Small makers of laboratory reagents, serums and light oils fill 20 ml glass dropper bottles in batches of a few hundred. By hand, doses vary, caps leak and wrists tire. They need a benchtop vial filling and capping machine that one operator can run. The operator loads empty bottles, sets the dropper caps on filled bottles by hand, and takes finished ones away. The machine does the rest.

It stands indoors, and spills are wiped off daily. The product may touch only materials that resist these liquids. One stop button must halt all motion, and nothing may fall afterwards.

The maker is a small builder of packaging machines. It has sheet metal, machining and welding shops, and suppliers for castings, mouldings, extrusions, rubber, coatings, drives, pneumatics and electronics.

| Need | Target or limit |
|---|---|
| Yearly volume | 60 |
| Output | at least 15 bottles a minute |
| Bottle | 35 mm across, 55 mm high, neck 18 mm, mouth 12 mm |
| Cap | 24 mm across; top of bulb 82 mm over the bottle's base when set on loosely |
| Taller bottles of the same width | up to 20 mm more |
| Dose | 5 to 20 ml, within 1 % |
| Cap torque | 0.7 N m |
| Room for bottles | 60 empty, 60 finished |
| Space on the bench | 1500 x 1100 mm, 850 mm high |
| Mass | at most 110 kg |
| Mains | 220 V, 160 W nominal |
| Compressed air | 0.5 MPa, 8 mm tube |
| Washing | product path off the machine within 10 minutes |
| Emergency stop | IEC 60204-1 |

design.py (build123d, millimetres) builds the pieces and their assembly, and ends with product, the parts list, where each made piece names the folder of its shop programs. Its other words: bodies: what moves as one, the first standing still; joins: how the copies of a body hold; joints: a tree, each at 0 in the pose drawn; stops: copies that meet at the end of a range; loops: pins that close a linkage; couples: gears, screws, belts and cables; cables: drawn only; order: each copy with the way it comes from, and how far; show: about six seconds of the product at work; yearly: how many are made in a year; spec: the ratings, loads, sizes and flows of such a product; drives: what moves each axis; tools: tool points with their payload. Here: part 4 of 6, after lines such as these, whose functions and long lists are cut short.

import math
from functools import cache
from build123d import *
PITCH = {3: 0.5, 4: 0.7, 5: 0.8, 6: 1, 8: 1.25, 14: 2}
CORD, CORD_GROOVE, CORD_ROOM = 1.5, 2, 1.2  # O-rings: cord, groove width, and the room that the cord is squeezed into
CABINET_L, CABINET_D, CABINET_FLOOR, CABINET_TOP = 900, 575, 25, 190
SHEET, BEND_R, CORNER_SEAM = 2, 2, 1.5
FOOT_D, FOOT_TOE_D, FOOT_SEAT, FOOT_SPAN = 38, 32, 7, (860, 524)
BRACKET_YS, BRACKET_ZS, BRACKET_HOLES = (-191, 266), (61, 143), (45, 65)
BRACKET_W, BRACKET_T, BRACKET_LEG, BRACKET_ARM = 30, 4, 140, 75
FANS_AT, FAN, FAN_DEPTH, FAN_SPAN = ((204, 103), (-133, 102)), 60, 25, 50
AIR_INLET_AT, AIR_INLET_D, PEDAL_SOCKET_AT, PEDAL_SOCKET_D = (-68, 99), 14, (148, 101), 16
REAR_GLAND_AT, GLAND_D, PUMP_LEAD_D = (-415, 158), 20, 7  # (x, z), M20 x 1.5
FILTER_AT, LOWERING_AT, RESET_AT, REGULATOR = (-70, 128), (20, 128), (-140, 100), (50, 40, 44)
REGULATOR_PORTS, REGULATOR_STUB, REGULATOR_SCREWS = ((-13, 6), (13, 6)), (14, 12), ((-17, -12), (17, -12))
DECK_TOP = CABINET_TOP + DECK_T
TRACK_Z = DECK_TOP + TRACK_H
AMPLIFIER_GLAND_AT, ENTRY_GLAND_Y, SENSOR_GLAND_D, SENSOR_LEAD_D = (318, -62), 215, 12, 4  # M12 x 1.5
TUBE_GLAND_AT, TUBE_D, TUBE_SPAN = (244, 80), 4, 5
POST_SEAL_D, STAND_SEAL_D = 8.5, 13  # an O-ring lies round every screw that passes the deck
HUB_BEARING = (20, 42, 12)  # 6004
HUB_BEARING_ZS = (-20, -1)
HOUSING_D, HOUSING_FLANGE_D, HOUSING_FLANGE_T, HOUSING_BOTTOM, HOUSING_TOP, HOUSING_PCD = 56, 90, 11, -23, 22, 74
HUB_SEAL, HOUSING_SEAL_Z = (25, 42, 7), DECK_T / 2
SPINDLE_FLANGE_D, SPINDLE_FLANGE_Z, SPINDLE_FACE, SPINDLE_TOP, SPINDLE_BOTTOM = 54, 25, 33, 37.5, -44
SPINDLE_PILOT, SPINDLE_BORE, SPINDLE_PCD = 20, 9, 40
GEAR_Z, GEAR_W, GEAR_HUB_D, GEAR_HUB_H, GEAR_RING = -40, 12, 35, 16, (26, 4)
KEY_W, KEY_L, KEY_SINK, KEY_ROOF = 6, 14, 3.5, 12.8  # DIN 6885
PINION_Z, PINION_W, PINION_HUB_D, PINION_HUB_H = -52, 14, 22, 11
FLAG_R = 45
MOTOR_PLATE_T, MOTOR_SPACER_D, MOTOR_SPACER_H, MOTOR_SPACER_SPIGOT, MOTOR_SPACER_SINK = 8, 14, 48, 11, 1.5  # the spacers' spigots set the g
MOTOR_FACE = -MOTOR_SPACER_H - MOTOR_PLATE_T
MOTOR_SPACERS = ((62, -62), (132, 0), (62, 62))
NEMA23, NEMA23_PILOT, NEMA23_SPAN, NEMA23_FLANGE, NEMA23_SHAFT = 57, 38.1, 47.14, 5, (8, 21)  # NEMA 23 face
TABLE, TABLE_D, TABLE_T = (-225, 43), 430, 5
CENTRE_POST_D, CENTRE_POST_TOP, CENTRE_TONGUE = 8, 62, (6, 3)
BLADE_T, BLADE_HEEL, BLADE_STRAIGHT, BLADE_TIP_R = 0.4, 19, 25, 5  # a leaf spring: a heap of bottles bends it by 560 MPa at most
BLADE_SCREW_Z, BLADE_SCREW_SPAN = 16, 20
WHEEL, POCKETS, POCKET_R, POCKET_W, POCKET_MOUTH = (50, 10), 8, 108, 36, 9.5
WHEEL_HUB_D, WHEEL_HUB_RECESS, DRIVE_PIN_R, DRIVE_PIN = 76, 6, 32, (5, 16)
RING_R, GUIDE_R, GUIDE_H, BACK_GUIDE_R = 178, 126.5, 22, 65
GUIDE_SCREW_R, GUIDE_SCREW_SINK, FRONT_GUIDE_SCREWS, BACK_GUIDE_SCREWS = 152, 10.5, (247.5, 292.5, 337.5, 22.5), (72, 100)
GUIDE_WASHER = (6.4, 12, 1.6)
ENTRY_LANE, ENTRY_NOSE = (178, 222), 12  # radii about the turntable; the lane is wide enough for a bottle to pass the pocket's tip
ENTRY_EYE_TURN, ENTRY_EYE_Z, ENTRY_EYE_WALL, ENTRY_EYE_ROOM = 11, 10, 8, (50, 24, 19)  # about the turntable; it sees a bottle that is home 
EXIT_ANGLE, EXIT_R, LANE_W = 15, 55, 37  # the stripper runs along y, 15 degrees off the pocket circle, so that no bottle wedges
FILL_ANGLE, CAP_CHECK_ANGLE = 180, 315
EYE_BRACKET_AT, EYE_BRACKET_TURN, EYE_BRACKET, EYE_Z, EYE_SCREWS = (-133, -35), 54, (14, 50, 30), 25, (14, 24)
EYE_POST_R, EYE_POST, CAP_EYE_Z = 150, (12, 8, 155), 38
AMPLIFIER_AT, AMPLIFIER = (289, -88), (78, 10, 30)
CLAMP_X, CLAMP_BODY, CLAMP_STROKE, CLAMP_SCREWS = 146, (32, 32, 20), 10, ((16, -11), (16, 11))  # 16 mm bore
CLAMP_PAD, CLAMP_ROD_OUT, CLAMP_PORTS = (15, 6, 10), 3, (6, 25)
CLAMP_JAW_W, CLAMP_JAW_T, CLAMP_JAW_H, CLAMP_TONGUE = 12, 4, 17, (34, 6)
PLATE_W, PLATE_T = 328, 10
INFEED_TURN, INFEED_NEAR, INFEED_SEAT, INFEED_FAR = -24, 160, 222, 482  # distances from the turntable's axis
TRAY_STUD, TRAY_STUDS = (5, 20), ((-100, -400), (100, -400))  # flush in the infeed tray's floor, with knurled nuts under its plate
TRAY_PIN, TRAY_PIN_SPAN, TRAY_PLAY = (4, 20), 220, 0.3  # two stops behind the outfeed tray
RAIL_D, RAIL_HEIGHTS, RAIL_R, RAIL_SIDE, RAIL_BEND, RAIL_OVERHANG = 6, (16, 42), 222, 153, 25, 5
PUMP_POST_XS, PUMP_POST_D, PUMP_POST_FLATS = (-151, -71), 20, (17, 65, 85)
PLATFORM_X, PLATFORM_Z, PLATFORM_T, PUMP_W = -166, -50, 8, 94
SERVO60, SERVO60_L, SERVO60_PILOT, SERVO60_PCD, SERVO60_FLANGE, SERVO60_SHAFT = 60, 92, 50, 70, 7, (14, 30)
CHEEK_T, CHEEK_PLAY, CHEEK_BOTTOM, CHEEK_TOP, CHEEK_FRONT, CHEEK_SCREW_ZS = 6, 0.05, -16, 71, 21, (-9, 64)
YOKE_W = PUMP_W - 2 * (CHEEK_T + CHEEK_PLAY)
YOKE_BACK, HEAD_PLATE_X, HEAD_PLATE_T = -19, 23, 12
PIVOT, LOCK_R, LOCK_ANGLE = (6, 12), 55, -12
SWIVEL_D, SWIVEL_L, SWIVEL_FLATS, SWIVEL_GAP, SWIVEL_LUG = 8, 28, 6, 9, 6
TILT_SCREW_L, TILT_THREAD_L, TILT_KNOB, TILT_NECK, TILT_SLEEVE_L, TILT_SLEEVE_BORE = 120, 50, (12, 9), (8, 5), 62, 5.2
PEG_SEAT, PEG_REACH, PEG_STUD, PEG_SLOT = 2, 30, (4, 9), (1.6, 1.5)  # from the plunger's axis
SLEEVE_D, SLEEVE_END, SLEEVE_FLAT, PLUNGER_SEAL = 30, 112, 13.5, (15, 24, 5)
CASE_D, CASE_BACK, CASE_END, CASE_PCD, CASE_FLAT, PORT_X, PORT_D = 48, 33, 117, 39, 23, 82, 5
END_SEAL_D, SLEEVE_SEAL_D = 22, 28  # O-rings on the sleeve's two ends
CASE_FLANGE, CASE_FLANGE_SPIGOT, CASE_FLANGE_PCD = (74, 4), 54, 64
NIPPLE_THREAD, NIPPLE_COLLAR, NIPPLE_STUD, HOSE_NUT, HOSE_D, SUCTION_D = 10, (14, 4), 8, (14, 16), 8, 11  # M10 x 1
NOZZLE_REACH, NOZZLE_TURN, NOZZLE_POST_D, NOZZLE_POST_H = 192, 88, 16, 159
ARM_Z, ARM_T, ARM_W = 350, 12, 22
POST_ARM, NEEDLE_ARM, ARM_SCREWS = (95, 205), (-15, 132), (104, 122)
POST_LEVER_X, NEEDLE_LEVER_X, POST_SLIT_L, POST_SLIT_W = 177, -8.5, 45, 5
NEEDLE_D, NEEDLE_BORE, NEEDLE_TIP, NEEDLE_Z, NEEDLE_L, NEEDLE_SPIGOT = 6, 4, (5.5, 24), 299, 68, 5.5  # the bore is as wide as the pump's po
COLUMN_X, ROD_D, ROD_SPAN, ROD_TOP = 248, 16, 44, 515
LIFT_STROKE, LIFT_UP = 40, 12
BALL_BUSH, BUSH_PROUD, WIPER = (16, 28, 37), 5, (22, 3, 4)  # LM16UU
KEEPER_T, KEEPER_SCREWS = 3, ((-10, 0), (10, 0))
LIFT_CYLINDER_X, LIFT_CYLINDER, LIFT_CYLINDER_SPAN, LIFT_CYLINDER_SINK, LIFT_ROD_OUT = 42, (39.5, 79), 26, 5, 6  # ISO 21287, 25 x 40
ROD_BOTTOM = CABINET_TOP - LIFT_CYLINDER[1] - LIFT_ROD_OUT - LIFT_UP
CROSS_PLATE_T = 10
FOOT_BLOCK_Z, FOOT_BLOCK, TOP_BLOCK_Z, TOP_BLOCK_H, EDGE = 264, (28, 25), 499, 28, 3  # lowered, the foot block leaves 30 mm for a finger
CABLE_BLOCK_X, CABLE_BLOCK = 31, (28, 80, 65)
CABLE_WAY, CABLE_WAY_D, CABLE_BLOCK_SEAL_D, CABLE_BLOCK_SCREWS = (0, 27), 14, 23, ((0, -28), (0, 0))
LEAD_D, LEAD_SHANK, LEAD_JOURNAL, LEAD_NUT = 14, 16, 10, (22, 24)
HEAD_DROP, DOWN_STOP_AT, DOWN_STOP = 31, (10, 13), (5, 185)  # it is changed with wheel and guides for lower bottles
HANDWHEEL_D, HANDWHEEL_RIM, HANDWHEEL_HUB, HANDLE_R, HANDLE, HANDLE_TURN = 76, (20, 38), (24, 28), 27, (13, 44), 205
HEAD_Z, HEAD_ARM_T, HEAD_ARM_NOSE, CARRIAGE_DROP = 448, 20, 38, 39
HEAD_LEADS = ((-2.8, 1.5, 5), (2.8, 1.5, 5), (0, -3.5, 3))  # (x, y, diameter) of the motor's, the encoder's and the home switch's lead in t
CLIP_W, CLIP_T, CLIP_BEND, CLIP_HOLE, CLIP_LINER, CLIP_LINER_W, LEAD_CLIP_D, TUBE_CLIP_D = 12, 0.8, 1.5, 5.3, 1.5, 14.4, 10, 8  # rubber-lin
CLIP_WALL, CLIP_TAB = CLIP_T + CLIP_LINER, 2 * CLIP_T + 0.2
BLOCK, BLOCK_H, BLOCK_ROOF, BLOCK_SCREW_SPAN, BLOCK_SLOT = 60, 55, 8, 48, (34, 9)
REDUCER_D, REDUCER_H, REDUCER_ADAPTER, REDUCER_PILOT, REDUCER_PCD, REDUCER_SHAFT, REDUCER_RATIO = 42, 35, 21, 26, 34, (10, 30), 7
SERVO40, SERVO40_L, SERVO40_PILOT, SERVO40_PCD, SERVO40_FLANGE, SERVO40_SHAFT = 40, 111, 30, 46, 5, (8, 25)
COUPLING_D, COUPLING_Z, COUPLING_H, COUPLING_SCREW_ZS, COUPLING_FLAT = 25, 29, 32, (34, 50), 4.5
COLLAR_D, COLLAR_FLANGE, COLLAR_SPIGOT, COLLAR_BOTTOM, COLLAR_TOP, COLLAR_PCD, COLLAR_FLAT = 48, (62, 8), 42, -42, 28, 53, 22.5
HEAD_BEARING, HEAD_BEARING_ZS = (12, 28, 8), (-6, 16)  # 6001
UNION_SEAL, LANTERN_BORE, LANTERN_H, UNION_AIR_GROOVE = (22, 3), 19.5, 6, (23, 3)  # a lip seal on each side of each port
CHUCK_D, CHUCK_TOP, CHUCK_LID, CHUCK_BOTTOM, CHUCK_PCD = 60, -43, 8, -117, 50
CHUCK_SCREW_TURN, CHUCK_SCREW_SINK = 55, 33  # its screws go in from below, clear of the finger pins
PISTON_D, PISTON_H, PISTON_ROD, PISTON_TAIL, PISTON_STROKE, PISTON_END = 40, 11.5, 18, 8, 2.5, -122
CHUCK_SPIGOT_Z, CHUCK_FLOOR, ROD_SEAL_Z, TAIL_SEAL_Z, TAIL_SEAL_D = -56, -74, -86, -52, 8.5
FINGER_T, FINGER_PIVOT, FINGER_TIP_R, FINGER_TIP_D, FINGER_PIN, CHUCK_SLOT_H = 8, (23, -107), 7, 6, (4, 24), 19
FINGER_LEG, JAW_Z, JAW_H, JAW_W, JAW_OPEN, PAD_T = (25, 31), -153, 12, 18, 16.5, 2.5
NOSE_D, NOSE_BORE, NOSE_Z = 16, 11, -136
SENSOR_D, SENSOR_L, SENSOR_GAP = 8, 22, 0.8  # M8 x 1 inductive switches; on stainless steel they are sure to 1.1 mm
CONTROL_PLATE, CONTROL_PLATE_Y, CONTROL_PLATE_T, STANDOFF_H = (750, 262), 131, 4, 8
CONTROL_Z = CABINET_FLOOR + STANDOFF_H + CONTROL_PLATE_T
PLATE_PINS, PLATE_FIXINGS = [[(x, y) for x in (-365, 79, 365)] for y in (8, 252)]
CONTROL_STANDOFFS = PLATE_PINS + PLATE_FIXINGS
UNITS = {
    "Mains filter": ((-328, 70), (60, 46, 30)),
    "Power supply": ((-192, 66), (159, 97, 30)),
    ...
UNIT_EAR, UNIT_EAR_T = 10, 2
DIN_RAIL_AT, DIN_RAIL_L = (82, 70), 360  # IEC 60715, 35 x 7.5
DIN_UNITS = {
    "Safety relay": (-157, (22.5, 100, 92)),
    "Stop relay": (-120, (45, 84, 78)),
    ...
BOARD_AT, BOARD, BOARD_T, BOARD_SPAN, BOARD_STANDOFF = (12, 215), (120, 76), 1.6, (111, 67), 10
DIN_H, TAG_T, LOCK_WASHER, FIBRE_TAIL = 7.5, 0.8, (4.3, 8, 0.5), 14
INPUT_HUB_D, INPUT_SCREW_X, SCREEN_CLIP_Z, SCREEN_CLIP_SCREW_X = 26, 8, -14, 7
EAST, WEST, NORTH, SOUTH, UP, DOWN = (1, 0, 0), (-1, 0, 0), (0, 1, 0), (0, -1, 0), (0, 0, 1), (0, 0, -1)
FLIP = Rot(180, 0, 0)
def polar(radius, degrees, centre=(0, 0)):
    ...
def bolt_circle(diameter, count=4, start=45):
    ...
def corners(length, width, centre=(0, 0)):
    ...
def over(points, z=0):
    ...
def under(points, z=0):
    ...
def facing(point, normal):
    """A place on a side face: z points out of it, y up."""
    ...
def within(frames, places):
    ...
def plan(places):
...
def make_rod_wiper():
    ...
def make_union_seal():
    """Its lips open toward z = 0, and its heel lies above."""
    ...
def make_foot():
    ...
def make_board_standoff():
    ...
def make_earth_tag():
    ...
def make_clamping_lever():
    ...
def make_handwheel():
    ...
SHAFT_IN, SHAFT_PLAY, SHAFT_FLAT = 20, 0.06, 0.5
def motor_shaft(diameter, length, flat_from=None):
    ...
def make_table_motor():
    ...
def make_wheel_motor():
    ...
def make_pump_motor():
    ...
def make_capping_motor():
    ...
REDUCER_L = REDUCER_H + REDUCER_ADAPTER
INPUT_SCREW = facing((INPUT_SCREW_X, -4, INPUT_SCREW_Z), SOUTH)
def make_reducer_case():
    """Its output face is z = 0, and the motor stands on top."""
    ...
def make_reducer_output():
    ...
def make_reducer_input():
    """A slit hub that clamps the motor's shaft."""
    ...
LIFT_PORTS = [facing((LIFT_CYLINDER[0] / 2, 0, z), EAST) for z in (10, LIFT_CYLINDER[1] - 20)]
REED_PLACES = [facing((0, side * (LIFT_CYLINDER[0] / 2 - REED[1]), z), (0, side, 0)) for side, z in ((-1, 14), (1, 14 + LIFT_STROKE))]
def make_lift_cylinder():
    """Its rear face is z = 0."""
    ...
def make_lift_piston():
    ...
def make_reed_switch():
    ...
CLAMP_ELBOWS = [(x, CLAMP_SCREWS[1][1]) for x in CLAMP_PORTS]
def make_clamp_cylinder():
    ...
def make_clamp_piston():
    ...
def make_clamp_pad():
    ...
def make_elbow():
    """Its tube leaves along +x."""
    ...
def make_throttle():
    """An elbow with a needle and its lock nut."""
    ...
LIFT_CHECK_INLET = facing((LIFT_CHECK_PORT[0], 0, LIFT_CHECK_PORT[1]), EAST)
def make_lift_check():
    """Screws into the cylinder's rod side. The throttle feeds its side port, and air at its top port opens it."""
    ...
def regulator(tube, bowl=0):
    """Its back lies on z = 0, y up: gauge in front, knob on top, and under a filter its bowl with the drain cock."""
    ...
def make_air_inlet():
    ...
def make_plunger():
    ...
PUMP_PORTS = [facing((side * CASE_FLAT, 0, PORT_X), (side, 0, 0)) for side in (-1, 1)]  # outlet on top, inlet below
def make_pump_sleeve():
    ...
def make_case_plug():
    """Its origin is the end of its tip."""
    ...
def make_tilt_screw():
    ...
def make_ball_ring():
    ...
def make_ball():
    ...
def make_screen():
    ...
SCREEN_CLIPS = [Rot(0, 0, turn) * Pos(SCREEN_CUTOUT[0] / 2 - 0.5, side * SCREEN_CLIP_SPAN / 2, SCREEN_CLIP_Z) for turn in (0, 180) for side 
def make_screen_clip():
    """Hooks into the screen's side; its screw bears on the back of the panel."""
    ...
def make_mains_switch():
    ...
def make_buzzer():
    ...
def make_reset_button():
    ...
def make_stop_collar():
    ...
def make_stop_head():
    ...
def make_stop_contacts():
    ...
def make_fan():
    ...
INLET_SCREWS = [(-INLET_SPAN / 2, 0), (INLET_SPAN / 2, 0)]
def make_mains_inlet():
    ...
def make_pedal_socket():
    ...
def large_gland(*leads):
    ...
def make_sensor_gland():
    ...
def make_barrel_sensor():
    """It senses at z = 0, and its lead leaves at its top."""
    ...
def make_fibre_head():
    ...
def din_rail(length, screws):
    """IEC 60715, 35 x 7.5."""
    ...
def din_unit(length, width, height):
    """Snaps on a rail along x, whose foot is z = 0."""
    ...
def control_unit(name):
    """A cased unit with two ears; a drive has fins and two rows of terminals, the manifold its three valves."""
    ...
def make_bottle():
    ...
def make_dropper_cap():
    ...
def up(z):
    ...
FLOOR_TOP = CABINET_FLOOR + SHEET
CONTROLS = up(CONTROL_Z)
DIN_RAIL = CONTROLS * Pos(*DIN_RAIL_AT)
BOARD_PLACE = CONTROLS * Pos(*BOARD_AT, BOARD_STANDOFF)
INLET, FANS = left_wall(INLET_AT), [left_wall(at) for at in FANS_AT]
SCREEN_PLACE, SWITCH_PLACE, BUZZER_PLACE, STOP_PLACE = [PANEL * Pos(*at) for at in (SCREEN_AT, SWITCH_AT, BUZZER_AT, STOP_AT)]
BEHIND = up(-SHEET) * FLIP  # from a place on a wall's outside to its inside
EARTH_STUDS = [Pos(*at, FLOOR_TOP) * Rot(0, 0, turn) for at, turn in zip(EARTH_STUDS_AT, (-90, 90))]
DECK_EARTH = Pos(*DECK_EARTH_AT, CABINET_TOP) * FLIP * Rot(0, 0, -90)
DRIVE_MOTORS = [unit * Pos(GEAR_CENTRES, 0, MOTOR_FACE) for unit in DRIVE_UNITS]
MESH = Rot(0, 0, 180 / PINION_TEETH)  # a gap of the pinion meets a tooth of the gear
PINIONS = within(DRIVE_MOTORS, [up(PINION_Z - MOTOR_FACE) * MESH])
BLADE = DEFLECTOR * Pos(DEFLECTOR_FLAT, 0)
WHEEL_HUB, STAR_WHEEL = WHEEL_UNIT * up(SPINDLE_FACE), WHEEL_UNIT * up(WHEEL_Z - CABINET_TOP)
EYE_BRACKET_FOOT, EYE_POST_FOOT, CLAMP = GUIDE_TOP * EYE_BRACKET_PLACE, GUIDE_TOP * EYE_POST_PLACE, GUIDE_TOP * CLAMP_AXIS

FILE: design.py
BOTTLE_EYE, CAP_EYE = EYE_BRACKET_FOOT * facing((0, 0, EYE_Z), EAST), EYE_POST_FOOT * facing((0, 0, CAP_EYE_Z), EAST)
UPRIGHT, HEAD_PLATE = PUMP * facing((UPRIGHT_BACK, 0, 0), EAST), YOKE * facing((HEAD_PLATE_X, 0, 0), EAST)
PLATFORM, PUMP_MOTOR = PUMP * up(PLATFORM_Z), CRANK * up(UPRIGHT_BACK)
OUTLET, SUCTION = within(PLUNGER, PUMP_PORTS)
NOZZLE_TOP = NOZZLE * up(ARM_Z + ARM_T)
LIFT_GUIDE, LIFT_CYLINDER_PLACE = COLUMN * up(CABINET_TOP), COLUMN * Pos(LIFT_CYLINDER_X, 0, CABINET_TOP) * FLIP
KEEPER, CABLE_GLAND = COLUMN * up(LIFT_GUIDE_BOTTOM) * FLIP, CABLE_BLOCK_PLACE * Pos(*CABLE_WAY, CABLE_BLOCK[2])
FILTER, LOWERING, RESET = [right_wall(at) for at in (FILTER_AT, LOWERING_AT, RESET_AT)]
LIFT_CHECK_PLACE = LIFT_CYLINDER_PLACE * LIFT_PORTS[1] * Rot(0, 0, 180)
DOWN_STOP_SEAT = COLUMN * Pos(*DOWN_STOP_AT, CARRIAGE_BOTTOM)
HANDWHEEL = COLUMN * up(HANDWHEEL_Z)
REDUCER = HEAD * up(BLOCK_TOP)
CAPPING_MOTOR = REDUCER * up(REDUCER_L) * Rot(0, 180, 0)
FINGERS = [HEAD * side * facing((FINGER_PIVOT[0], 0, FINGER_PIVOT[1]), SOUTH) for side in FINGER_SIDES]
WHEEL_SWITCH = WHEEL_UNIT * Pos(FLAG_R, 0, GEAR_Z - 2.75 - SENSOR_GAP) * FLIP  # under the flag's head
ENTRY_EYE, PEG = GUIDE_TOP * ENTRY_EYE_HOLE * up(0.5), PLUNGER * facing((PEG_SEAT, 0, 0), EAST)
HEAD_SWITCH = HEAD * facing((-COUPLING_D / 2 - SENSOR_GAP, 0, COUPLING_SCREW_ZS[1]), WEST)
BOTTLE_ANGLES = range(135, 361, 360 // POCKETS)
QUEUE = [polar(sum(ENTRY_LANE) / 2, angle, TABLE) for angle in (22.5, 33)] + [polar(EXIT_R, 120, plan([Pos(*WHEEL) * Pos(*EXIT_CENTRE)])[0])]

PLACES = {
    "Foot": over(corners(*FOOT_SPAN)),
    "Foot nut": over(corners(*FOOT_SPAN), FLOOR_TOP),
    "Cover nut": [HATCH_PLACE * Pos(x, y) * BEHIND for x, y in COVER_HOLES],
    "Plate standoff": over(CONTROL_STANDOFFS, CABINET_FLOOR),
    "Deck bracket": BRACKETS,
    "Fan": [FANS[0] * up(-SHEET), FANS[1] * up(-SHEET - FAN_DEPTH) * FLIP],
    "Fan nut": within(FANS, under(corners(FAN_SPAN, FAN_SPAN), -SHEET - FAN_DEPTH)),
    "Inlet nut": within(INLET, under(INLET_SCREWS, -SHEET)),
    "Screen clip": within(SCREEN_PLACE, SCREEN_CLIPS),
    "Earth stud": within(EARTH_STUDS, [up(-SHEET)]),
    "Earth washer": [*EARTH_STUDS, DECK_EARTH],  # under the tags, to bite through the anodising
    "Earth tag": within([*EARTH_STUDS, DECK_EARTH], [up(LOCK_WASHER[2])]),
    "Earth nut": within(EARTH_STUDS, [up(LOCK_WASHER[2] + TAG_T)]),
    "Board standoff": over(corners(*BOARD_SPAN, BOARD_AT), CONTROL_Z),
    "Plate pin": over(PLATE_PINS, CONTROL_Z - CONTROL_PLATE_T),
    "Sensor gland": over([AMPLIFIER_GLAND_AT, ENTRY_GLAND_AT], DECK_TOP),
    "Post seal": over(plan(LONG_POSTS), DECK_TOP - CORD_ROOM / 2),
    "Stand seal": over(STAND_POSTS + CABLE_BLOCK_HOLES, DECK_TOP - CORD_ROOM / 2),
    "Bearing housing": DRIVE_UNITS,
    "Hub spindle": DRIVE_UNITS,
    "Hub bearing": within(DRIVE_UNITS, [up(z) for z in HUB_BEARING_ZS]),
    "Hub spacer": within(DRIVE_UNITS, [up(HUB_BEARING_ZS[0] + HUB_BEARING[2])]),
    "Hub clip": within(DRIVE_UNITS, [up(HUB_CLIP_Z)]),
    "Hub inner spacer": within(DRIVE_UNITS, [up(HUB_BEARING_ZS[0] + HUB_BEARING[2])]),
    "Hub seal": within(DRIVE_UNITS, [up(HOUSING_TOP - HUB_SEAL[2])]),  # lip up, against the spills
    "Housing seal": within(DRIVE_UNITS, [up(HOUSING_SEAL_Z)]),
    "Gear ring": within(DRIVE_UNITS, [up(GEAR_TOP)]),
    "Gear key": within(DRIVE_UNITS, [facing(((HUB_BEARING[0] - 0.03) / 2 - KEY_SINK, 0, GEAR_Z + GEAR_HUB_H / 2), EAST)]),
    "Gear": within(DRIVE_UNITS, [up(GEAR_Z)]),
    "Gear clip": within(DRIVE_UNITS, [up(GEAR_Z - 1.3) * Rot(0, 0, 180)]),
    "Pinion": PINIONS,
    "Motor spacer": within(DRIVE_UNITS, over(MOTOR_SPACERS, -MOTOR_SPACER_H - MOTOR_SPACER_SINK)),
    "Motor plate": within(DRIVE_UNITS, [up(MOTOR_FACE)]),
    "Guide washer": within(GUIDE_TOP, over(FRONT_GUIDE_HOLES + BACK_GUIDE_HOLES, -GUIDE_SCREW_SINK)),
    "Plate spacer": over(plan(PLATE_SCREWS), DECK_TOP),
    "Tray pin": within(OUTFEED_PLACE, over(TRAY_PINS, -PLATE_T)),
    "Tray stud": within(INFEED, under(TRAY_STUDS)),
    "Tray nut": within(INFEED, under(TRAY_STUDS, -PLATE_T)),
    "Long post": LONG_POSTS,
    "Short post": SHORT_POSTS,
    "Table rail": within(INFEED, [up(z) for z in RAIL_HEIGHTS]),
    "Outfeed rail": within(OUTFEED_PLACE, [up(z) for z in RAIL_HEIGHTS]),
    "Fibre head": [BOTTLE_EYE, CAP_EYE],
    "Fibre nut": [BOTTLE_EYE * FLIP, BOTTLE_EYE * up(SHEET), CAP_EYE * up(-EYE_POST[1] / 2) * FLIP, CAP_EYE * up(EYE_POST[1] / 2)],
    "Fibre amplifier": within(AMPLIFIER_RAIL, over([(-AMPLIFIER[1] / 2 - 0.1, 0), (AMPLIFIER[1] / 2 + 0.1, 0)])),
    "Home switch": [WHEEL_SWITCH, HEAD_SWITCH],
    "Switch nut": [WHEEL_UNIT * Pos(FLAG_R, 0, MOTOR_FACE) * FLIP, HEAD * facing((-BLOCK / 2, 0, COUPLING_SCREW_ZS[1]), WEST), GUIDE_TOP * ENTRY_EYE_HOLE * up(ENTRY_EYE_WALL)],
    "Elbow": [*within(GUIDE_TOP * CLAMP_PLACE, [place * Rot(0, 0, 90) for place in over(CLAMP_ELBOWS, CLAMP_BODY[2])]), LIFT_CYLINDER_PLACE * LIFT_PORTS[0], HEAD * COLLAR_PORTS[1] * Rot(0, 0, 180)],
    "Throttle": [LIFT_CHECK_PLACE * LIFT_CHECK_INLET * Rot(0, 0, 90), HEAD * COLLAR_PORTS[0]],  # they meter the air in that raises the head, and that closes the fingers
    "Reed switch": within(LIFT_CYLINDER_PLACE, REED_PLACES),
    "Pump post": [place * Rot(0, 0, 90) for place in over(STAND_POSTS[:2], DECK_TOP)],
    "Fixed cheek": [PUMP * facing((0, side * (PUMP_W - CHEEK_T) / 2, 0), SOUTH) for side in (-1, 1)],
    "Tilt cheek": [YOKE * facing((0, side * (YOKE_W - CHEEK_T) / 2, 0), SOUTH) for side in (-1, 1)],
    "Pivot pin": [YOKE * facing((0, side * (PUMP_W / 2 - PIVOT[1]), 0), (0, side, 0)) for side in (-1, 1)],
    "Port seal": within([OUTLET, SUCTION], [up(CORD_ROOM / 2 - NIPPLE_REACH)]),
    "Hose nut": within([OUTLET, NOZZLE_TOP], [up(NIPPLE_COLLAR[1])]),
    "Clamping lever": [NOZZLE * facing((x, ARM_W / 2, z), NORTH) * Rot(0, 0, turn) for x, z, turn in ((POST_LEVER_X, ARM_Z - ARM_T / 2, 55), (NEEDLE_LEVER_X, ARM_Z + ARM_T / 2, 220))],
    "Ball bush": within(COLUMN, over(RODS, LIFT_GUIDE_BOTTOM) + over(RODS, CABINET_TOP + BUSH_PROUD - BALL_BUSH[2])),
    "Bush spacer": within(COLUMN, over(RODS, LIFT_GUIDE_BOTTOM + BALL_BUSH[2])),
    "Rod wiper": within(COLUMN, over(RODS, DECK_TOP - WIPER[1])),
    "Lift rod": within(COLUMN, over(RODS, ROD_BOTTOM)),
    "Plain bush": within(COLUMN, [up(FOOT_BLOCK_TOP), up(TOP_BLOCK_Z) * FLIP, up(TOP_BLOCK_TOP)]),
    "Head bearing": within(HEAD, [up(z) for z in HEAD_BEARING_ZS]),
    "Union seal": [HEAD * up(z) * turn * up(LANTERN_H / 2) for z in UNION_PORT_ZS for turn in (FLIP, Location())],
    "Lantern ring": within(HEAD, [up(z) for z in UNION_PORT_ZS]),
    "Lead clip": within(HEAD, LEAD_CLIPS),
    "Chuck finger": FINGERS,
    "Finger pin": within(FINGERS, [up(-FINGER_PIN[1] / 2)]),
    "Chuck jaw": [HEAD * side * up(JAW_Z) for side in FINGER_SIDES],
    "Bottle": over([polar(POCKET_R, angle, WHEEL) for angle in BOTTLE_ANGLES] + QUEUE, TRACK_Z),
}

# name: (standard, size, length, places). Set screws, and all screws in turning parts and in the capping head, go in with medium thread locker.
SCREWS = {
    "Foot screw": (CAP, 6, 16, under(corners(*FOOT_SPAN), CABINET_FLOOR - FOOT_SEAT)),
    "Cover screw": (BUTTON, 4, 8, within(HATCH_PLACE, over(COVER_HOLES, SHEET))),
    "Wall screw": (BUTTON, 4, 6, within(BRACKETS, [facing((-SHEET, 0, z - CABINET_TOP), WEST) for z in BRACKET_ZS])),
    "Bracket screw": (CAP, 6, 12, within(BRACKETS, under([(x, 0) for x in BRACKET_HOLES], -BRACKET_T))),
    "Fan screw": (BUTTON, 4, 35, within(FANS, over(corners(FAN_SPAN, FAN_SPAN)))),
    "Inlet screw": (SUNK, 3, 10, within(INLET, over(INLET_SCREWS, 3))),
    "Regulator screw": (CAP, 4, 10, within([FILTER, LOWERING], under(REGULATOR_SCREWS, -SHEET))),
    "Screen clip screw": (CAP, 4, 16, within(PLACES["Screen clip"], under([(SCREEN_CLIP_SCREW_X, 0)], -SCREEN_CLIP_Z - SHEET - 16))),
    "Control plate screw": (CAP, 4, 10, over(PLATE_FIXINGS, CONTROL_Z)),
    "Unit screw": (CAP, 3, 6, over(UNIT_HOLES, CONTROL_Z + UNIT_EAR_T)),
    "DIN rail screw": (BUTTON, 3, 6, within(DIN_RAIL, over(DIN_SCREWS, 1))),
    "Board screw": (BUTTON, 3, 6, within(BOARD_PLACE, over(corners(*BOARD_SPAN), BOARD_T))),
    "Earth screw": (CAP, 4, 8, [DECK_EARTH * up(TAG_T + LOCK_WASHER[2])]),
    "Housing screw": (CAP, 6, 20, within(DRIVE_UNITS, under(bolt_circle(HOUSING_PCD), -HOUSING_FLANGE_T))),
    "Motor plate screw": (CAP, 6, 65, within(DRIVE_UNITS, under(MOTOR_SPACERS, MOTOR_FACE))),
    "Drive motor screw": (CAP, 4, 12, within(DRIVE_MOTORS, under(corners(NEMA23_SPAN, NEMA23_SPAN), -NEMA23_FLANGE))),
    "Pinion screw": (GRUB, 4, 6, within(PINIONS, [facing((NEMA23_SHAFT[0] / 2 - SHAFT_FLAT + 6, 0, PINION_HUB_H / 2), EAST)])),
    "Home flag": (BUTTON, 5, 10, [WHEEL_UNIT * Pos(FLAG_R, 0, GEAR_Z) * FLIP]),
    "Turntable screw": (SUNK, 5, 12, within(TABLE_UNIT, over(bolt_circle(SPINDLE_PCD), SPINDLE_FACE + TABLE_T))),
    "Centre post screw": (CAP, 4, 12, [TABLE_UNIT * up(MOTOR_FACE) * FLIP]),
    "Deflector screw": (GRUB, 5, 10, [DEFLECTOR * facing((CENTRE_POST_D / 2 - 1 + 10, 0, BLADE_SCREW_Z), EAST)]),
    "Blade screw": (BUTTON, 3, 6, [BLADE * facing((BLADE_T, side * BLADE_SCREW_SPAN / 2, BLADE_SCREW_Z), EAST) for side in (-1, 1)]),
    "Hub screw": (CAP, 5, 20, within(WHEEL_HUB, over(bolt_circle(SPINDLE_PCD), HUB_SCREW_GRIP))),
    "Wheel screw": (BUTTON, 8, 20, [STAR_WHEEL]),
    "Guide screw": (CAP, 6, 45, within(PLACES["Guide washer"], [up(GUIDE_WASHER[2])])),
    "Clamp screw": (CAP, 4, 30, within(GUIDE_TOP * CLAMP_PLACE, over(CLAMP_SCREWS, CLAMP_BODY[2]))),
    "Sensor bracket screw": (CAP, 4, 12, within(EYE_BRACKET_FOOT, over([(x, 0) for x in EYE_SCREWS], SHEET))),
    "Sensor post screw": (CAP, 4, 16, [EYE_POST_FOOT * up(7 - GUIDE_H) * FLIP]),
    "Amplifier rail screw": (BUTTON, 3, 8, within(AMPLIFIER_RAIL, over(AMPLIFIER_SCREWS, 1))),
    "Tray plate screw": (SUNK, 5, 30, PLATE_SCREWS),
    "Long post screw": (CAP, 5, 16, under(plan(LONG_POSTS), CABINET_TOP + 5.5)),
    "Short post screw": (CAP, 5, 16, under(plan(SHORT_POSTS), TRACK_Z - PLATE_T)),
    "Stand screw": (CAP, 8, 20, under(STAND_POSTS, CABINET_TOP + 8.5)),
    "Platform screw": (SUNK, 8, 20, within(PLATFORM, over([(x, 0) for x in PUMP_POST_XS]))),
    "Upright screw": (CAP, 5, 20, within(PLATFORM, under(UPRIGHT_SCREWS, -PLATFORM_T))),
    "Pump motor screw": (CAP, 5, 16, within(PUMP_MOTOR, under(bolt_circle(SERVO60_PCD), -SERVO60_FLANGE))),
    "Fixed cheek screw": (CAP, 3, 20, within(UPRIGHT, under(FIXED_CHEEK_SCREWS))),
    "Tilt cheek screw": (CAP, 3, 20, within(HEAD_PLATE, over(TILT_CHEEK_SCREWS, HEAD_PLATE_T))),
    "Case screw": (CAP, 4, 16, within(PLUNGER, under(bolt_circle(CASE_PCD), HEAD_PLATE_X))),
    "Flange screw": (BUTTON, 4, 12, within(PLUNGER, over(bolt_circle(CASE_FLANGE_PCD), CASE_FLANGE_FACE))),
    "Tilt lock screw": (BUTTON, 5, 12, [YOKE * facing((LOCK_AT[0], side * PUMP_W / 2, LOCK_AT[1]), (0, side, 0)) for side in (-1, 1)]),
    "Cup screw": (GRUB, 5, 10, [CRANK * facing((SHAFT_FLAT - SERVO60_SHAFT[0] / 2 - 10, 0, CUP_SCREW_Z), WEST)]),
    "Arm screw": (CAP, 5, 16, within(NOZZLE_TOP, over([(x, 0) for x in ARM_SCREWS], -5.5))),
    "Lift guide screw": (CAP, 6, 60, within(COLUMN, under(LIFT_GUIDE_SCREWS, CABINET_TOP - LIFT_SCREW_GRIP))),
    "Cable block screw": (CAP, 6, 20, under(CABLE_BLOCK_HOLES, CABINET_TOP + 6.5)),
    "Keeper screw": (SUNK, 4, 10, within(KEEPER, over(KEEPER_SCREWS, KEEPER_T))),
    "Lift cylinder screw": (CAP, 4, 80, within(COLUMN, under(LIFT_CYLINDER_HOLES, CABINET_TOP - LIFT_CYLINDER[1] + LIFT_CYLINDER_SINK))),
    "Cross plate screw": (CAP, 6, 20, within(COLUMN, under(RODS + [(LIFT_CYLINDER_X, 0)], ROD_BOTTOM - CROSS_PLATE_T))),
    "Foot block screw": (GRUB, 5, 6, [COLUMN * facing((-ROD_D / 2 - 6, y, FOOT_BLOCK_Z + FOOT_BLOCK[1] / 2), WEST) for _, y in RODS]),
    "Top block screw": (CAP, 6, 16, within(COLUMN, over(RODS, TOP_BLOCK_TOP - 6.5))),
    "Handwheel set screw": (GRUB, 5, 8, [HANDWHEEL * facing((LEAD_JOURNAL / 2 - 1 + 8, 0, HANDWHEEL_SCREW_Z), EAST)]),
    "Handwheel screw": (BUTTON, 5, 10, [HANDWHEEL * up(HANDWHEEL_HUB[1] + 1.2)]),
    "Carriage lock screw": (CAP, 4, 30, within(HEAD, CARRIAGE_LOCKS)),
    "Lead nut screw": (GRUB, 5, 6, [COLUMN * facing((LEAD_NUT[0] / 2 - 1 + 6, 0, CARRIAGE_BOTTOM + LEAD_NUT[1] / 2), EAST)]),
    "Collar screw": (CAP, 4, 20, within(HEAD, over(bolt_circle(COLLAR_PCD, start=0), HEAD_ARM_T - 7))),
    "Block screw": (CAP, 4, 50, within(REDUCER, over(corners(BLOCK_SCREW_SPAN, BLOCK_SCREW_SPAN), -14))),
    "Reducer screw": (CAP, 4, 16, within(REDUCER, under(bolt_circle(REDUCER_PCD), -BLOCK_ROOF))),
    "Capping motor screw": (CAP, 4, 12, within(CAPPING_MOTOR, under(bolt_circle(SERVO40_PCD), -SERVO40_FLANGE))),
    "Input screw": (CAP, 3, 12, [REDUCER * INPUT_SCREW]),
    "Coupling screw": (GRUB, 5, 8, [HEAD * facing((0, -COUPLING_FLAT - 8, z), SOUTH) for z in COUPLING_SCREW_ZS]),  # flush, so that the home switch sees no hole

    "Clip screw": (BUTTON, 5, 8, within(within(HEAD, CLIP_SCREWS), [up(CLIP_TAB)])),
    "Chuck screw": (CAP, 3, 40, within(HEAD, under(CHUCK_SCREWS, CHUCK_BOTTOM + CHUCK_SCREW_SINK))),
    "Jaw screw": (BUTTON, 3, 10, [HEAD * side * facing((FINGER_LEG[1], 0, JAW_Z + JAW_H / 2), EAST) for side in FINGER_SIDES]),
}


def screws(name):
    standard, size, length, places = SCREWS[name]
    return [place * screw(standard, size, length) for place in places]


if __name__ == "__main__":
    assembly = Compound(children=[
        Pos(0, 0, 0) * make_cabinet_shell(),  # Cabinet shell-1
        facing((-CABINET_L / 2, 0, 0), EAST) * make_left_wall(),  # Left wall-1
        facing((CABINET_L / 2 - SHEET, 0, 0), EAST) * make_right_wall(),  # Right wall-1
        HATCH_PLACE * make_service_cover(),  # Service cover-1
        *[place * make_foot() for place in PLACES["Foot"]],  # Foot
        *[place * clinch_nut(6, 8.7, 11, 4) for place in PLACES["Foot nut"]],  # Foot nut
        *[place * clinch_nut(4, 5.4, 7.9, 2) for place in PLACES["Cover nut"]],  # Cover nut
        *[place * ring(4, 7.1, STANDOFF_H) for place in PLACES["Plate standoff"]],  # Plate standoff
        *[place * turned((0, 0), (4, 0), (4, 12, 0.4), (0, 12)) for place in PLACES["Earth stud"]],  # Earth stud
        *[place * nut(4, 7, 3.2) for place in PLACES["Earth nut"]],  # Earth nut
        *[place * make_earth_tag() for place in PLACES["Earth tag"]],  # Earth tag
        *[place * ring(*LOCK_WASHER) for place in PLACES["Earth washer"]],  # Earth washer
        *[place * make_fan() for place in PLACES["Fan"]],  # Fan
        *[place * nut(4, 7, 3.2) for place in PLACES["Fan nut"]],  # Fan nut
        INLET * make_mains_inlet(),  # Mains inlet-1
        *[place * nut(3, 5.5, 2.4) for place in PLACES["Inlet nut"]],  # Inlet nut
        left_wall(AIR_INLET_AT) * make_air_inlet(),  # Air inlet-1
        left_wall(AIR_INLET_AT) * BEHIND * nut(AIR_INLET_D, 17, 4),  # Air inlet nut-1
        left_wall(PEDAL_SOCKET_AT) * make_pedal_socket(),  # Pedal socket-1
        left_wall(PEDAL_SOCKET_AT) * BEHIND * nut(PEDAL_SOCKET_D, 19, 3),  # Pedal socket nut-1
        REAR_GLAND * large_gland((0, 0, PUMP_LEAD_D)),  # Rear gland-1
        REAR_GLAND * BEHIND * nut(GLAND_D, 26, 5),  # Rear gland nut-1
        FILTER * regulator(8, 55),  # Air regulator-1
        LOWERING * regulator(4),  # Lowering regulator-1
        RESET * make_reset_button(),  # Reset button-1
        RESET * BEHIND * nut(22, 26, 6),  # Reset nut-1
        SCREEN_PLACE * make_screen(),  # Touch screen-1
        *[place * make_screen_clip() for place in PLACES["Screen clip"]],  # Screen clip
        SWITCH_PLACE * make_mains_switch(),  # Mains switch-1
        SWITCH_PLACE * BEHIND * nut(22, 26, 6),  # Mains switch nut-1
        BUZZER_PLACE * make_buzzer(),  # Buzzer-1
        BUZZER_PLACE * BEHIND * nut(22, 26, 6),  # Buzzer nut-1
        STOP_PLACE * make_stop_collar(),  # Stop collar-1
        STOP_PLACE * make_stop_head(),  # Stop head-1
        STOP_PLACE * BEHIND * nut(22, 26, 6),  # Stop nut-1
        STOP_PLACE * make_stop_contacts(),  # Stop contacts-1

        Pos(0, CONTROL_PLATE_Y, CONTROL_Z - CONTROL_PLATE_T) * make_control_plate(),  # Control plate-1
        *[place * make_plate_pin() for place in PLACES["Plate pin"]],  # Plate pin
        CONTROLS * Pos(*UNITS["Mains filter"][0]) * control_unit("Mains filter"),  # Mains filter-1
        CONTROLS * Pos(*UNITS["Power supply"][0]) * control_unit("Power supply"),  # Power supply-1
        CONTROLS * Pos(*UNITS["Table drive"][0]) * control_unit("Table drive"),  # Table drive-1
        CONTROLS * Pos(*UNITS["Wheel drive"][0]) * control_unit("Wheel drive"),  # Wheel drive-1
        CONTROLS * Pos(*UNITS["Pump drive"][0]) * control_unit("Pump drive"),  # Pump drive-1
        CONTROLS * Pos(*UNITS["Capping drive"][0]) * control_unit("Capping drive"),  # Capping drive-1
        CONTROLS * Pos(*UNITS["Valve manifold"][0]) * control_unit("Valve manifold"),  # Valve manifold-1
        CONTROLS * Pos(*UNITS["Dump valve"][0]) * control_unit("Dump valve"),  # Dump valve-1
        CONTROLS * Pos(*UNITS["Earth bar"][0]) * control_unit("Earth bar"),  # Earth bar-1
        DIN_RAIL * din_rail(DIN_RAIL_L, DIN_SCREWS),  # DIN rail-1
        DIN_RAIL * Pos(DIN_UNITS["Breaker"][0], 0) * din_unit(*DIN_UNITS["Breaker"][1]),  # Breaker-1
        DIN_RAIL * Pos(DIN_UNITS["Safety relay"][0], 0) * din_unit(*DIN_UNITS["Safety relay"][1]),  # Safety relay-1
        DIN_RAIL * Pos(DIN_UNITS["Stop relay"][0], 0) * din_unit(*DIN_UNITS["Stop relay"][1]),  # Stop relay-1
        DIN_RAIL * Pos(DIN_UNITS["PLC"][0], 0) * din_unit(*DIN_UNITS["PLC"][1]),  # PLC-1
        DIN_RAIL * Pos(DIN_UNITS["Terminal row"][0], 0) * din_unit(*DIN_UNITS["Terminal row"][1]),  # Terminal row-1
        *[place * make_board_standoff() for place in PLACES["Board standoff"]],  # Board standoff
        BOARD_PLACE * make_io_board(),  # IO board-1

        up(CABINET_TOP) * make_deck(),  # Deck-1
        *[place * make_deck_bracket() for place in PLACES["Deck bracket"]],  # Deck bracket
        *[place * make_sensor_gland() for place in PLACES["Sensor gland"]],  # Sensor gland
        Pos(*TUBE_GLAND_AT, DECK_TOP) * large_gland(*[(x, y, TUBE_D) for x, y in corners(TUBE_SPAN, TUBE_SPAN)]),  # Tube gland-1
        *[place * o_ring(POST_SEAL_D) for place in PLACES["Post seal"]],  # Post seal
        *[place * o_ring(STAND_SEAL_D) for place in PLACES["Stand seal"]],  # Stand seal
        *[place * make_bearing_housing() for place in PLACES["Bearing housing"]],  # Bearing housing
        *[place * ring(27.6, *HUB_BEARING[1:]) for place in PLACES["Hub bearing"]],  # Hub bearing outer ring
        *[place * ring(HUB_BEARING[0], 27, HUB_BEARING[2]) for place in PLACES["Hub bearing"]],  # Hub bearing inner ring
        *[place * make_hub_spacer() for place in PLACES["Hub spacer"]],  # Hub spacer
        *[place * make_hub_inner_spacer() for place in PLACES["Hub inner spacer"]],  # Hub inner spacer
        *[place * o_ring(HOUSING_D) for place in PLACES["Housing seal"]],  # Housing seal
        *[place * circlip(37.5, 44.5, 1.75, False) for place in PLACES["Hub clip"]],  # Hub clip
        *[place * lip_seal(*HUB_SEAL) for place in PLACES["Hub seal"]],  # Hub seal
        *[place * make_hub_spindle() for place in PLACES["Hub spindle"]],  # Hub spindle
        *[place * make_gear_ring() for place in PLACES["Gear ring"]],  # Gear ring
        *[place * make_gear_key() for place in PLACES["Gear key"]],  # Gear key
        *[place * make_gear() for place in PLACES["Gear"]],  # Gear
        *[place * circlip(19, 24.2, 1.2, True) for place in PLACES["Gear clip"]],  # Gear clip
        *[place * make_pinion() for place in PLACES["Pinion"]],  # Pinion
        *[place * make_motor_spacer() for place in PLACES["Motor spacer"]],  # Motor spacer
        *[place * make_motor_plate() for place in PLACES["Motor plate"]],  # Motor plate
        DRIVE_MOTORS[0] * make_table_motor(),  # Table motor-1
        DRIVE_MOTORS[0] * MESH * motor_shaft(*NEMA23_SHAFT, 4),  # Table motor shaft-1
        DRIVE_MOTORS[1] * make_wheel_motor(),  # Wheel motor-1
        DRIVE_MOTORS[1] * MESH * motor_shaft(*NEMA23_SHAFT, 4),  # Wheel motor shaft-1
        *[place * make_barrel_sensor() for place in PLACES["Home switch"]],  # Home switch
        *[place * nut(SENSOR_D, 13, 4) for place in PLACES["Switch nut"]],  # Switch nut

        TABLE_UNIT * up(SPINDLE_FACE + TABLE_T) * make_turntable(),  # Turntable-1
        DEFLECTOR * up(DEFLECTOR_SOCKET - CENTRE_POST_L) * make_centre_post(),  # Centre post-1
        TABLE_UNIT * up(SPINDLE_TOP) * plain_bush(CENTRE_POST_D, 15, 0.06),  # Post bush-1
        DEFLECTOR * make_deflector_block(),  # Deflector block-1
        BLADE * make_deflector_blade(),  # Deflector blade-1
        Pos(*WHEEL, TRACK_Z) * make_track(),  # Track-1
        GUIDE_TOP * make_front_guide(),  # Front guide-1
        GUIDE_TOP * make_back_guide(),  # Back guide-1
        ENTRY_EYE * make_barrel_sensor(),  # Entry sensor-1
        *[place * ring(*GUIDE_WASHER) for place in PLACES["Guide washer"]],  # Guide washer
        WHEEL_HUB * make_wheel_hub(),  # Wheel hub-1
        STAR_WHEEL * Pos(DRIVE_PIN_R, 0, -DRIVE_PIN[1] / 2) * dowel(*DRIVE_PIN),  # Drive pin-1
        STAR_WHEEL * make_star_wheel(),  # Star wheel-1
        STAR_WHEEL * make_wheel_cap(),  # Wheel cap-1
        CLAMP * make_clamp_cylinder(),  # Clamp cylinder-1
        CLAMP * make_clamp_piston(),  # Clamp piston-1
        GUIDE_TOP * CLAMP_PLACE * facing((-CLAMP_ROD_OUT - CLAMP_JAW_T, 0, 0), SOUTH) * make_clamp_jaw(),  # Clamp jaw-1
        CLAMP * up(CLAMP_BODY[0] + CLAMP_ROD_OUT + CLAMP_JAW_T) * make_clamp_pad(),  # Clamp pad-1
        *[place * make_elbow() for place in PLACES["Elbow"]],  # Elbow
        *[place * make_throttle() for place in PLACES["Throttle"]],  # Throttle
        EYE_BRACKET_FOOT * make_sensor_bracket(),  # Sensor bracket-1
        EYE_POST_FOOT * make_sensor_post(),  # Sensor post-1
        *[place * make_fibre_head() for place in PLACES["Fibre head"]],  # Fibre head
        *[place * nut(6, 10, 3) for place in PLACES["Fibre nut"]],  # Fibre nut
        AMPLIFIER_RAIL * din_rail(AMPLIFIER_RAIL_L, AMPLIFIER_SCREWS),  # Amplifier rail-1
        *[place * din_unit(AMPLIFIER[1], AMPLIFIER[0], AMPLIFIER[2]) for place in PLACES["Fibre amplifier"]],  # Fibre amplifier

        *[place * make_plate_spacer() for place in PLACES["Plate spacer"]],  # Plate spacer
        INFEED * make_infeed_plate(),  # Infeed plate-1
        INFEED * Pos(0, -INFEED_SEAT, -SHEET) * make_infeed_tray(),  # Infeed tray-1
        *[place * turned((0, 0), (TRAY_STUD[0], 0), (*TRAY_STUD, 0.6), (0, TRAY_STUD[1])) for place in PLACES["Tray stud"]],  # Tray stud
        *[place * turned((5, 0), (10, 0), (10, 6.5), (20, 6.5), (20, 11.5), (5, 11.5)) for place in PLACES["Tray nut"]],  # Tray nut
        OUTFEED_PLACE * make_outfeed_plate(),  # Outfeed plate-1
        *[place * dowel(*TRAY_PIN) for place in PLACES["Tray pin"]],  # Tray pin
        OUTFEED_PLACE * up(-SHEET) * Rot(0, 0, 90) * make_outfeed_tray(),  # Outfeed tray-1
        *[place * make_long_post() for place in PLACES["Long post"]],  # Long post
        *[place * make_short_post() for place in PLACES["Short post"]],  # Short post
        *[place * make_back_rail() for place in PLACES["Table rail"]],  # Back rail
        *[place * make_side_rail() for place in PLACES["Table rail"]],  # Side rail
        *[place * make_outfeed_front_rail() for place in PLACES["Outfeed rail"]],  # Outfeed front rail
        *[place * make_outfeed_back_rail() for place in PLACES["Outfeed rail"]],  # Outfeed back rail

        *[place * make_pump_post() for place in PLACES["Pump post"]],  # Pump post
        PLATFORM * make_pump_platform(),  # Pump platform-1
        UPRIGHT * make_pump_upright(),  # Pump upright-1
        *[place * make_fixed_cheek() for place in PLACES["Fixed cheek"]],  # Fixed cheek
        PUMP_MOTOR * make_pump_motor(),  # Pump motor-1
        PUMP_MOTOR * Rot(0, 0, 180) * motor_shaft(*SERVO60_SHAFT, 8),  # Pump motor shaft-1
        CRANK * make_crank_cup(),  # Crank cup-1
        PUMP * make_ball_ring(),  # Ball ring-1
        YOKE * make_ball(),  # Ball-1
        PEG * make_drive_peg(),  # Drive peg-1
        PLUNGER * make_plunger_cap(),  # Plunger cap-1
        PLUNGER * make_plunger(),  # Plunger-1
        PLUNGER * make_pump_sleeve(),  # Pump sleeve-1
        PLUNGER * CASE_PLUG * up((SLEEVE_D - CASE_D) / 2) * make_case_plug(),  # Case plug-1
        PLUNGER * make_pump_case(),  # Pump case-1
        PLUNGER * make_case_flange(),  # Case flange-1
        PLUNGER * up(SLEEVE_END + CORD_ROOM / 2) * o_ring(END_SEAL_D),  # End seal-1
        PLUNGER * up(CASE_BACK - CORD_ROOM / 2) * o_ring(SLEEVE_SEAL_D),  # Sleeve seal-1
        PLUNGER * up(CASE_BACK - PLUNGER_SEAL[2]) * lip_seal(*PLUNGER_SEAL),  # Plunger seal-1
        *[place * o_ring(PORT_SEAL_D) for place in PLACES["Port seal"]],  # Port seal
        OUTLET * make_outlet_nipple(),  # Outlet nipple-1
        SUCTION * make_inlet_barb(),  # Inlet barb-1
        *[place * make_hose_nut() for place in PLACES["Hose nut"]],  # Hose nut
        HEAD_PLATE * make_head_plate(),  # Head plate-1
        *[place * make_tilt_cheek() for place in PLACES["Tilt cheek"]],  # Tilt cheek
        *[place * dowel(*PIVOT) for place in PLACES["Pivot pin"]],  # Pivot pin
        REAR_SWIVEL_PLACE * make_swivel_nut(),  # Swivel nut-1
        FRONT_SWIVEL_PLACE * make_swivel_eye(),  # Swivel eye-1
        TILT_SCREW * make_tilt_screw(),  # Tilt screw-1
        TILT_SCREW * up(-SWIVEL_FLATS - 0.1 - TILT_SLEEVE_L) * make_tilt_sleeve(),  # Tilt sleeve-1

        NOZZLE * Pos(NOZZLE_REACH, 0, DECK_TOP) * make_nozzle_post(),  # Nozzle post-1
        NOZZLE * up(ARM_Z - ARM_T) * make_post_arm(),  # Post arm-1
        NOZZLE * up(ARM_Z) * make_needle_arm(),  # Needle arm-1
        *[place * make_clamping_lever() for place in PLACES["Clamping lever"]],  # Clamping lever
        NOZZLE * up(NEEDLE_Z) * make_needle(),  # Needle-1
        NOZZLE_TOP * make_nozzle_nipple(),  # Nozzle nipple-1

        LIFT_GUIDE * make_lift_guide(),  # Lift guide-1
        *[place * ring(ROD_D + 0.04, *BALL_BUSH[1:]) for place in PLACES["Ball bush"]],  # Ball bush
        *[place * make_bush_spacer() for place in PLACES["Bush spacer"]],  # Bush spacer
        KEEPER * make_bush_keeper(),  # Bush keeper-1
        *[place * make_rod_wiper() for place in PLACES["Rod wiper"]],  # Rod wiper
        CABLE_BLOCK_PLACE * make_cable_block(),  # Cable block-1
        CABLE_BLOCK_PLACE * Pos(*CABLE_WAY, CORD_ROOM / 2) * o_ring(CABLE_BLOCK_SEAL_D),  # Cable block seal-1
        CABLE_GLAND * large_gland(*HEAD_LEADS),  # Head gland-1
        LIFT_CHECK_PLACE * make_lift_check(),  # Lift check-1
        LIFT_CYLINDER_PLACE * make_lift_cylinder(),  # Lift cylinder-1
        LIFT_CYLINDER_PLACE * up(LIFT_UP) * make_lift_piston(),  # Lift piston-1
        *[place * make_reed_switch() for place in PLACES["Reed switch"]],  # Reed switch
        *[place * make_lift_rod() for place in PLACES["Lift rod"]],  # Lift rod
        COLUMN * up(ROD_BOTTOM) * make_cross_plate(),  # Cross plate-1
        COLUMN * up(FOOT_BLOCK_Z) * make_foot_block(),  # Foot block-1
        COLUMN * up(TOP_BLOCK_Z) * make_top_block(),  # Top block-1
        *[place * plain_bush(LEAD_JOURNAL, 18, 0.02) for place in PLACES["Plain bush"]],  # Plain bush
        COLUMN * up(LEAD_BASE) * make_lead_screw(),  # Lead screw-1
        HANDWHEEL * make_handwheel(),  # Handwheel-1
        HANDWHEEL * up(HANDWHEEL_HUB[1]) * ring(5.3, 15, 1.2),  # Handwheel washer-1
        COLUMN * up(CARRIAGE_BOTTOM) * make_lead_nut(),  # Lead nut-1
        COLUMN * Pos(*DOWN_STOP_AT, DECK_TOP + HEAD_DROP + DOWN_STOP[1]) * turned((0, -DOWN_STOP[1]), (DOWN_STOP[0], -DOWN_STOP[1], 0.6), (DOWN_STOP[0], 0), (0, 0)),  # Down stop-1
        DOWN_STOP_SEAT * FLIP * nut(DOWN_STOP[0], 8, 4.7),  # Down stop nut-1

        HEAD * make_carriage(),  # Carriage-1
        HEAD * up(HEAD_ARM_T) * make_head_block(),  # Head block-1
        *[place * p_clip(LEAD_CLIP_D) for place in PLACES["Lead clip"]],  # Lead clip
        *[place * p_clip_liner(LEAD_CLIP_D) for place in PLACES["Lead clip"]],  # Lead clip liner
        HEAD * TUBE_CLIP * p_clip(TUBE_CLIP_D),  # Tube clip-1
        HEAD * TUBE_CLIP * p_clip_liner(TUBE_CLIP_D),  # Tube clip liner-1
        REDUCER * make_reducer_case(),  # Reducer case-1
        REDUCER * make_reducer_output(),  # Reducer output-1
        REDUCER * make_reducer_input(),  # Reducer input-1
        CAPPING_MOTOR * make_capping_motor(),  # Capping motor-1
        CAPPING_MOTOR * motor_shaft(*SERVO40_SHAFT),  # Capping motor shaft-1
        HEAD * up(COUPLING_Z) * make_coupling(),  # Coupling-1
        HEAD * make_air_collar(),  # Air collar-1
        *[place * ring(17.7, *HEAD_BEARING[1:]) for place in PLACES["Head bearing"]],  # Head bearing outer ring
        *[place * ring(HEAD_BEARING[0], 17.1, HEAD_BEARING[2]) for place in PLACES["Head bearing"]],  # Head bearing inner ring
        HEAD * up(HEAD_BEARING_ZS[0] + HEAD_BEARING[2]) * make_head_spacer(),  # Head spacer-1
        HEAD * up(HEAD_BEARING_ZS[0] + HEAD_BEARING[2]) * make_head_inner_spacer(),  # Head inner spacer-1
        HEAD * up(HEAD_CLIP_Z) * circlip(24.6, 29.4, 1.2, False),  # Collar clip-1
        HEAD * up(HEAD_CLIP_Z + 0.1) * circlip(11.5, 14.9, 1, True),  # Spindle clip-1
        HEAD * make_capping_spindle(),  # Capping spindle-1
        *[place * make_union_seal() for place in PLACES["Union seal"]],  # Union seal
        *[place * make_lantern_ring() for place in PLACES["Lantern ring"]],  # Lantern ring
        HEAD * make_seal_retainer(),  # Seal retainer-1
        HEAD * up(LID_SEAL_Z) * o_ring(PISTON_D),  # Lid seal-1
        HEAD * make_chuck_body(),  # Chuck body-1
        HEAD * make_chuck_piston(),  # Chuck piston-1
        HEAD * up(PISTON_SEAL_Z) * o_ring(PISTON_D),  # Piston seal-1
        HEAD * up(ROD_SEAL_Z) * o_ring(PISTON_ROD),  # Rod seal-1
        HEAD * up(TAIL_SEAL_Z) * o_ring(TAIL_SEAL_D),  # Tail seal-1
        HEAD * up(NOSE_Z) * make_chuck_nose(),  # Chuck nose-1
        *[place * make_chuck_finger() for place in PLACES["Chuck finger"]],  # Chuck finger
        *[place * dowel(*FINGER_PIN) for place in PLACES["Finger pin"]],  # Finger pin
        *[place * make_chuck_jaw() for place in PLACES["Chuck jaw"]],  # Chuck jaw
        *[place * make_jaw_pad() for place in PLACES["Chuck jaw"]],  # Jaw pad

        *[place * make_bottle() for place in PLACES["Bottle"]],  # Bottle
        Pos(*polar(POCKET_R, CAP_CHECK_ANGLE, WHEEL), TRACK_Z) * make_dropper_cap(),  # Dropper cap-1

        *screws("Foot screw"),  # Foot screw
        *screws("Cover screw"),  # Cover screw
        *screws("Wall screw"),  # Wall screw
        *screws("Bracket screw"),  # Bracket screw
        *screws("Fan screw"),  # Fan screw
        *screws("Inlet screw"),  # Inlet screw
        *screws("Regulator screw"),  # Regulator screw
        *screws("Screen clip screw"),  # Screen clip screw
        *screws("Control plate screw"),  # Control plate screw
        *screws("Unit screw"),  # Unit screw
        *screws("DIN rail screw"),  # DIN rail screw
        *screws("Board screw"),  # Board screw
        *screws("Earth screw"),  # Earth screw
        *screws("Housing screw"),  # Housing screw
        *screws("Motor plate screw"),  # Motor plate screw
        *screws("Drive motor screw"),  # Drive motor screw
        *screws("Pinion screw"),  # Pinion screw
        *screws("Home flag"),  # Home flag
        *screws("Turntable screw"),  # Turntable screw
        *screws("Centre post screw"),  # Centre post screw
        *screws("Deflector screw"),  # Deflector screw
        *screws("Blade screw"),  # Blade screw
        *screws("Hub screw"),  # Hub screw
        *screws("Wheel screw"),  # Wheel screw
        *screws("Guide screw"),  # Guide screw
        *screws("Clamp screw"),  # Clamp screw
        *screws("Sensor bracket screw"),  # Sensor bracket screw
        *screws("Sensor post screw"),  # Sensor post screw
        *screws("Amplifier rail screw"),  # Amplifier rail screw
        *screws("Tray plate screw"),  # Tray plate screw
        *screws("Long post screw"),  # Long post screw
        *screws("Short post screw"),  # Short post screw
        *screws("Stand screw"),  # Stand screw
        *screws("Platform screw"),  # Platform screw
        *screws("Upright screw"),  # Upright screw

        *screws("Pump motor screw"),  # Pump motor screw
        *screws("Fixed cheek screw"),  # Fixed cheek screw
        *screws("Tilt cheek screw"),  # Tilt cheek screw
        *screws("Case screw"),  # Case screw
        *screws("Flange screw"),  # Flange screw
        *screws("Tilt lock screw"),  # Tilt lock screw
        *screws("Cup screw"),  # Cup screw
        *screws("Arm screw"),  # Arm screw
        *screws("Lift guide screw"),  # Lift guide screw
        *screws("Cable block screw"),  # Cable block screw
        *screws("Keeper screw"),  # Keeper screw
        *screws("Lift cylinder screw"),  # Lift cylinder screw
        *screws("Cross plate screw"),  # Cross plate screw
        *screws("Foot block screw"),  # Foot block screw
        *screws("Top block screw"),  # Top block screw
        *screws("Handwheel set screw"),  # Handwheel set screw
        *screws("Handwheel screw"),  # Handwheel screw
        *screws("Carriage lock screw"),  # Carriage lock screw
        *screws("Lead nut screw"),  # Lead nut screw
        *screws("Collar screw"),  # Collar screw
        *screws("Block screw"),  # Block screw
        *screws("Reducer screw"),  # Reducer screw
        *screws("Capping motor screw"),  # Capping motor screw
        *screws("Input screw"),  # Input screw
        *screws("Coupling screw"),  # Coupling screw
        *screws("Clip screw"),  # Clip screw
        *screws("Chuck screw"),  # Chuck screw
        *screws("Jaw screw"),  # Jaw screw
    ])


# ---------------------------------------------------------------- Product

COUNTS = {name: len(places) for name, places in PLACES.items()} | {name: len(entry[3]) for name, entry in SCREWS.items()}
COUNTS |= {f"{bearing} {part} ring": COUNTS[bearing] for bearing in ("Hub bearing", "Head bearing") for part in ("inner", "outer")}
COUNTS |= dict.fromkeys(("Back rail", "Side rail", "Outfeed front rail", "Outfeed back rail", "Jaw pad", "Lead clip liner"), 2)


def every(*names):
    return [f"{name}-{k + 1}" for name in names for k in range(COUNTS.get(name, 1))]


def some(name, *numbers):
    return [f"{name}-{number}" for number in numbers]


def half(unit, *names):
    """The copies that belong to the first or the second of two like groups."""
    return [copy for name in names for copy in every(name)[(unit - 1) * COUNTS[name] // 2:unit * COUNTS[name] // 2]]


def at(place, x=0, y=0, z=0):
    return [round(value, 3) for value in (place * Pos(x, y, z)).position]


def way(place, x=0, y=0, z=1):
    return [round(value, 6) for value in (place * Pos(x, y, z)).position - place.position]


def thread(male, size, start, end, pitch=None, place=Location()):
    return {"male": male, "d": size, "pitch": pitch or PITCH[size], "from": at(place, z=start), "to": at(place, z=end)}


def bought(name, material, finish, grams, *threads, **more):
    return {"bought": name, "material": material, "finish": finish, "grams": grams} | ({"threads": list(threads)} if threads else {}) | more


STAINLESS, WETTED, ALUMINIUM, ACETAL = "stainless steel 304", "stainless steel 316", "aluminium 6061-T6", "acetal (POM)"
MADE = {
    (STAINLESS, "stainless steel"): (
        "Cabinet shell", "Left wall", "Right wall", "Service cover", "Deck bracket", "Turntable", "Centre post", "Sensor bracket", "Infeed tray", "Outfeed tray",
        "Long post", "Short post", "Back rail", "Side rail", "Outfeed front rail", "Outfeed back rail", "Pump post", "Nozzle post", "Hub spindle", "Gear ring", "Tilt sleeve",
        "Crank cup", "Hub inner spacer", "Head inner spacer", "Lead screw", "Coupling"),
    ("stainless spring steel 301", "stainless steel"): ("Deflector blade",),
    ("stainless steel 420", "stainless steel"): ("Capping spindle", "Chuck piston", "Chuck finger", "Drive peg"),
    (WETTED, "stainless steel"): ("Pump case", "Case flange", "Plunger cap", "Outlet nipple", "Inlet barb", "Hose nut", "Needle", "Nozzle nipple"),
    (ALUMINIUM, "aluminium"): (
        "Deck", "Control plate", "Bearing housing", "Hub spacer", "Motor spacer", "Motor plate", "Deflector block", "Clamp jaw", "Wheel hub", "Wheel cap", "Sensor post", "Plate spacer",
        "Infeed plate", "Outfeed plate", "Pump platform", "Pump upright", "Fixed cheek", "Tilt cheek", "Head plate", "Post arm", "Needle arm", "Lift guide", "Bush spacer", "Bush keeper",
        "Cable block", "Cross plate", "Foot block", "Top block", "Carriage", "Head block", "Air collar", "Seal retainer", "Head spacer", "Chuck body", "Chuck jaw"),
    (ACETAL, "white plastic"): ("Track", "Front guide", "Back guide", "Gear"),
    (ACETAL, "black plastic"): ("Chuck nose", "Lantern ring"),
    ("acrylic", "clear"): ("Star wheel",),
    ("steel C45", "blackened steel"): ("Pinion",),
    ("hardened shaft steel", "chrome"): ("Lift rod",),
    ("phosphor bronze", "bronze"): ("Lead nut", "Swivel nut", "Swivel eye"),
    ("rubber NBR", "black rubber"): ("Jaw pad",),
    ("FR4", "green"): ("IO board",),
}
PORT_THREAD, HOSE_THREAD = thread(True, NIPPLE_THREAD, -NIPPLE_STUD, -2, 1), thread(True, NIPPLE_THREAD, NIPPLE_COLLAR[1] + 2, NIPPLE_COLLAR[1] + 7, 1)
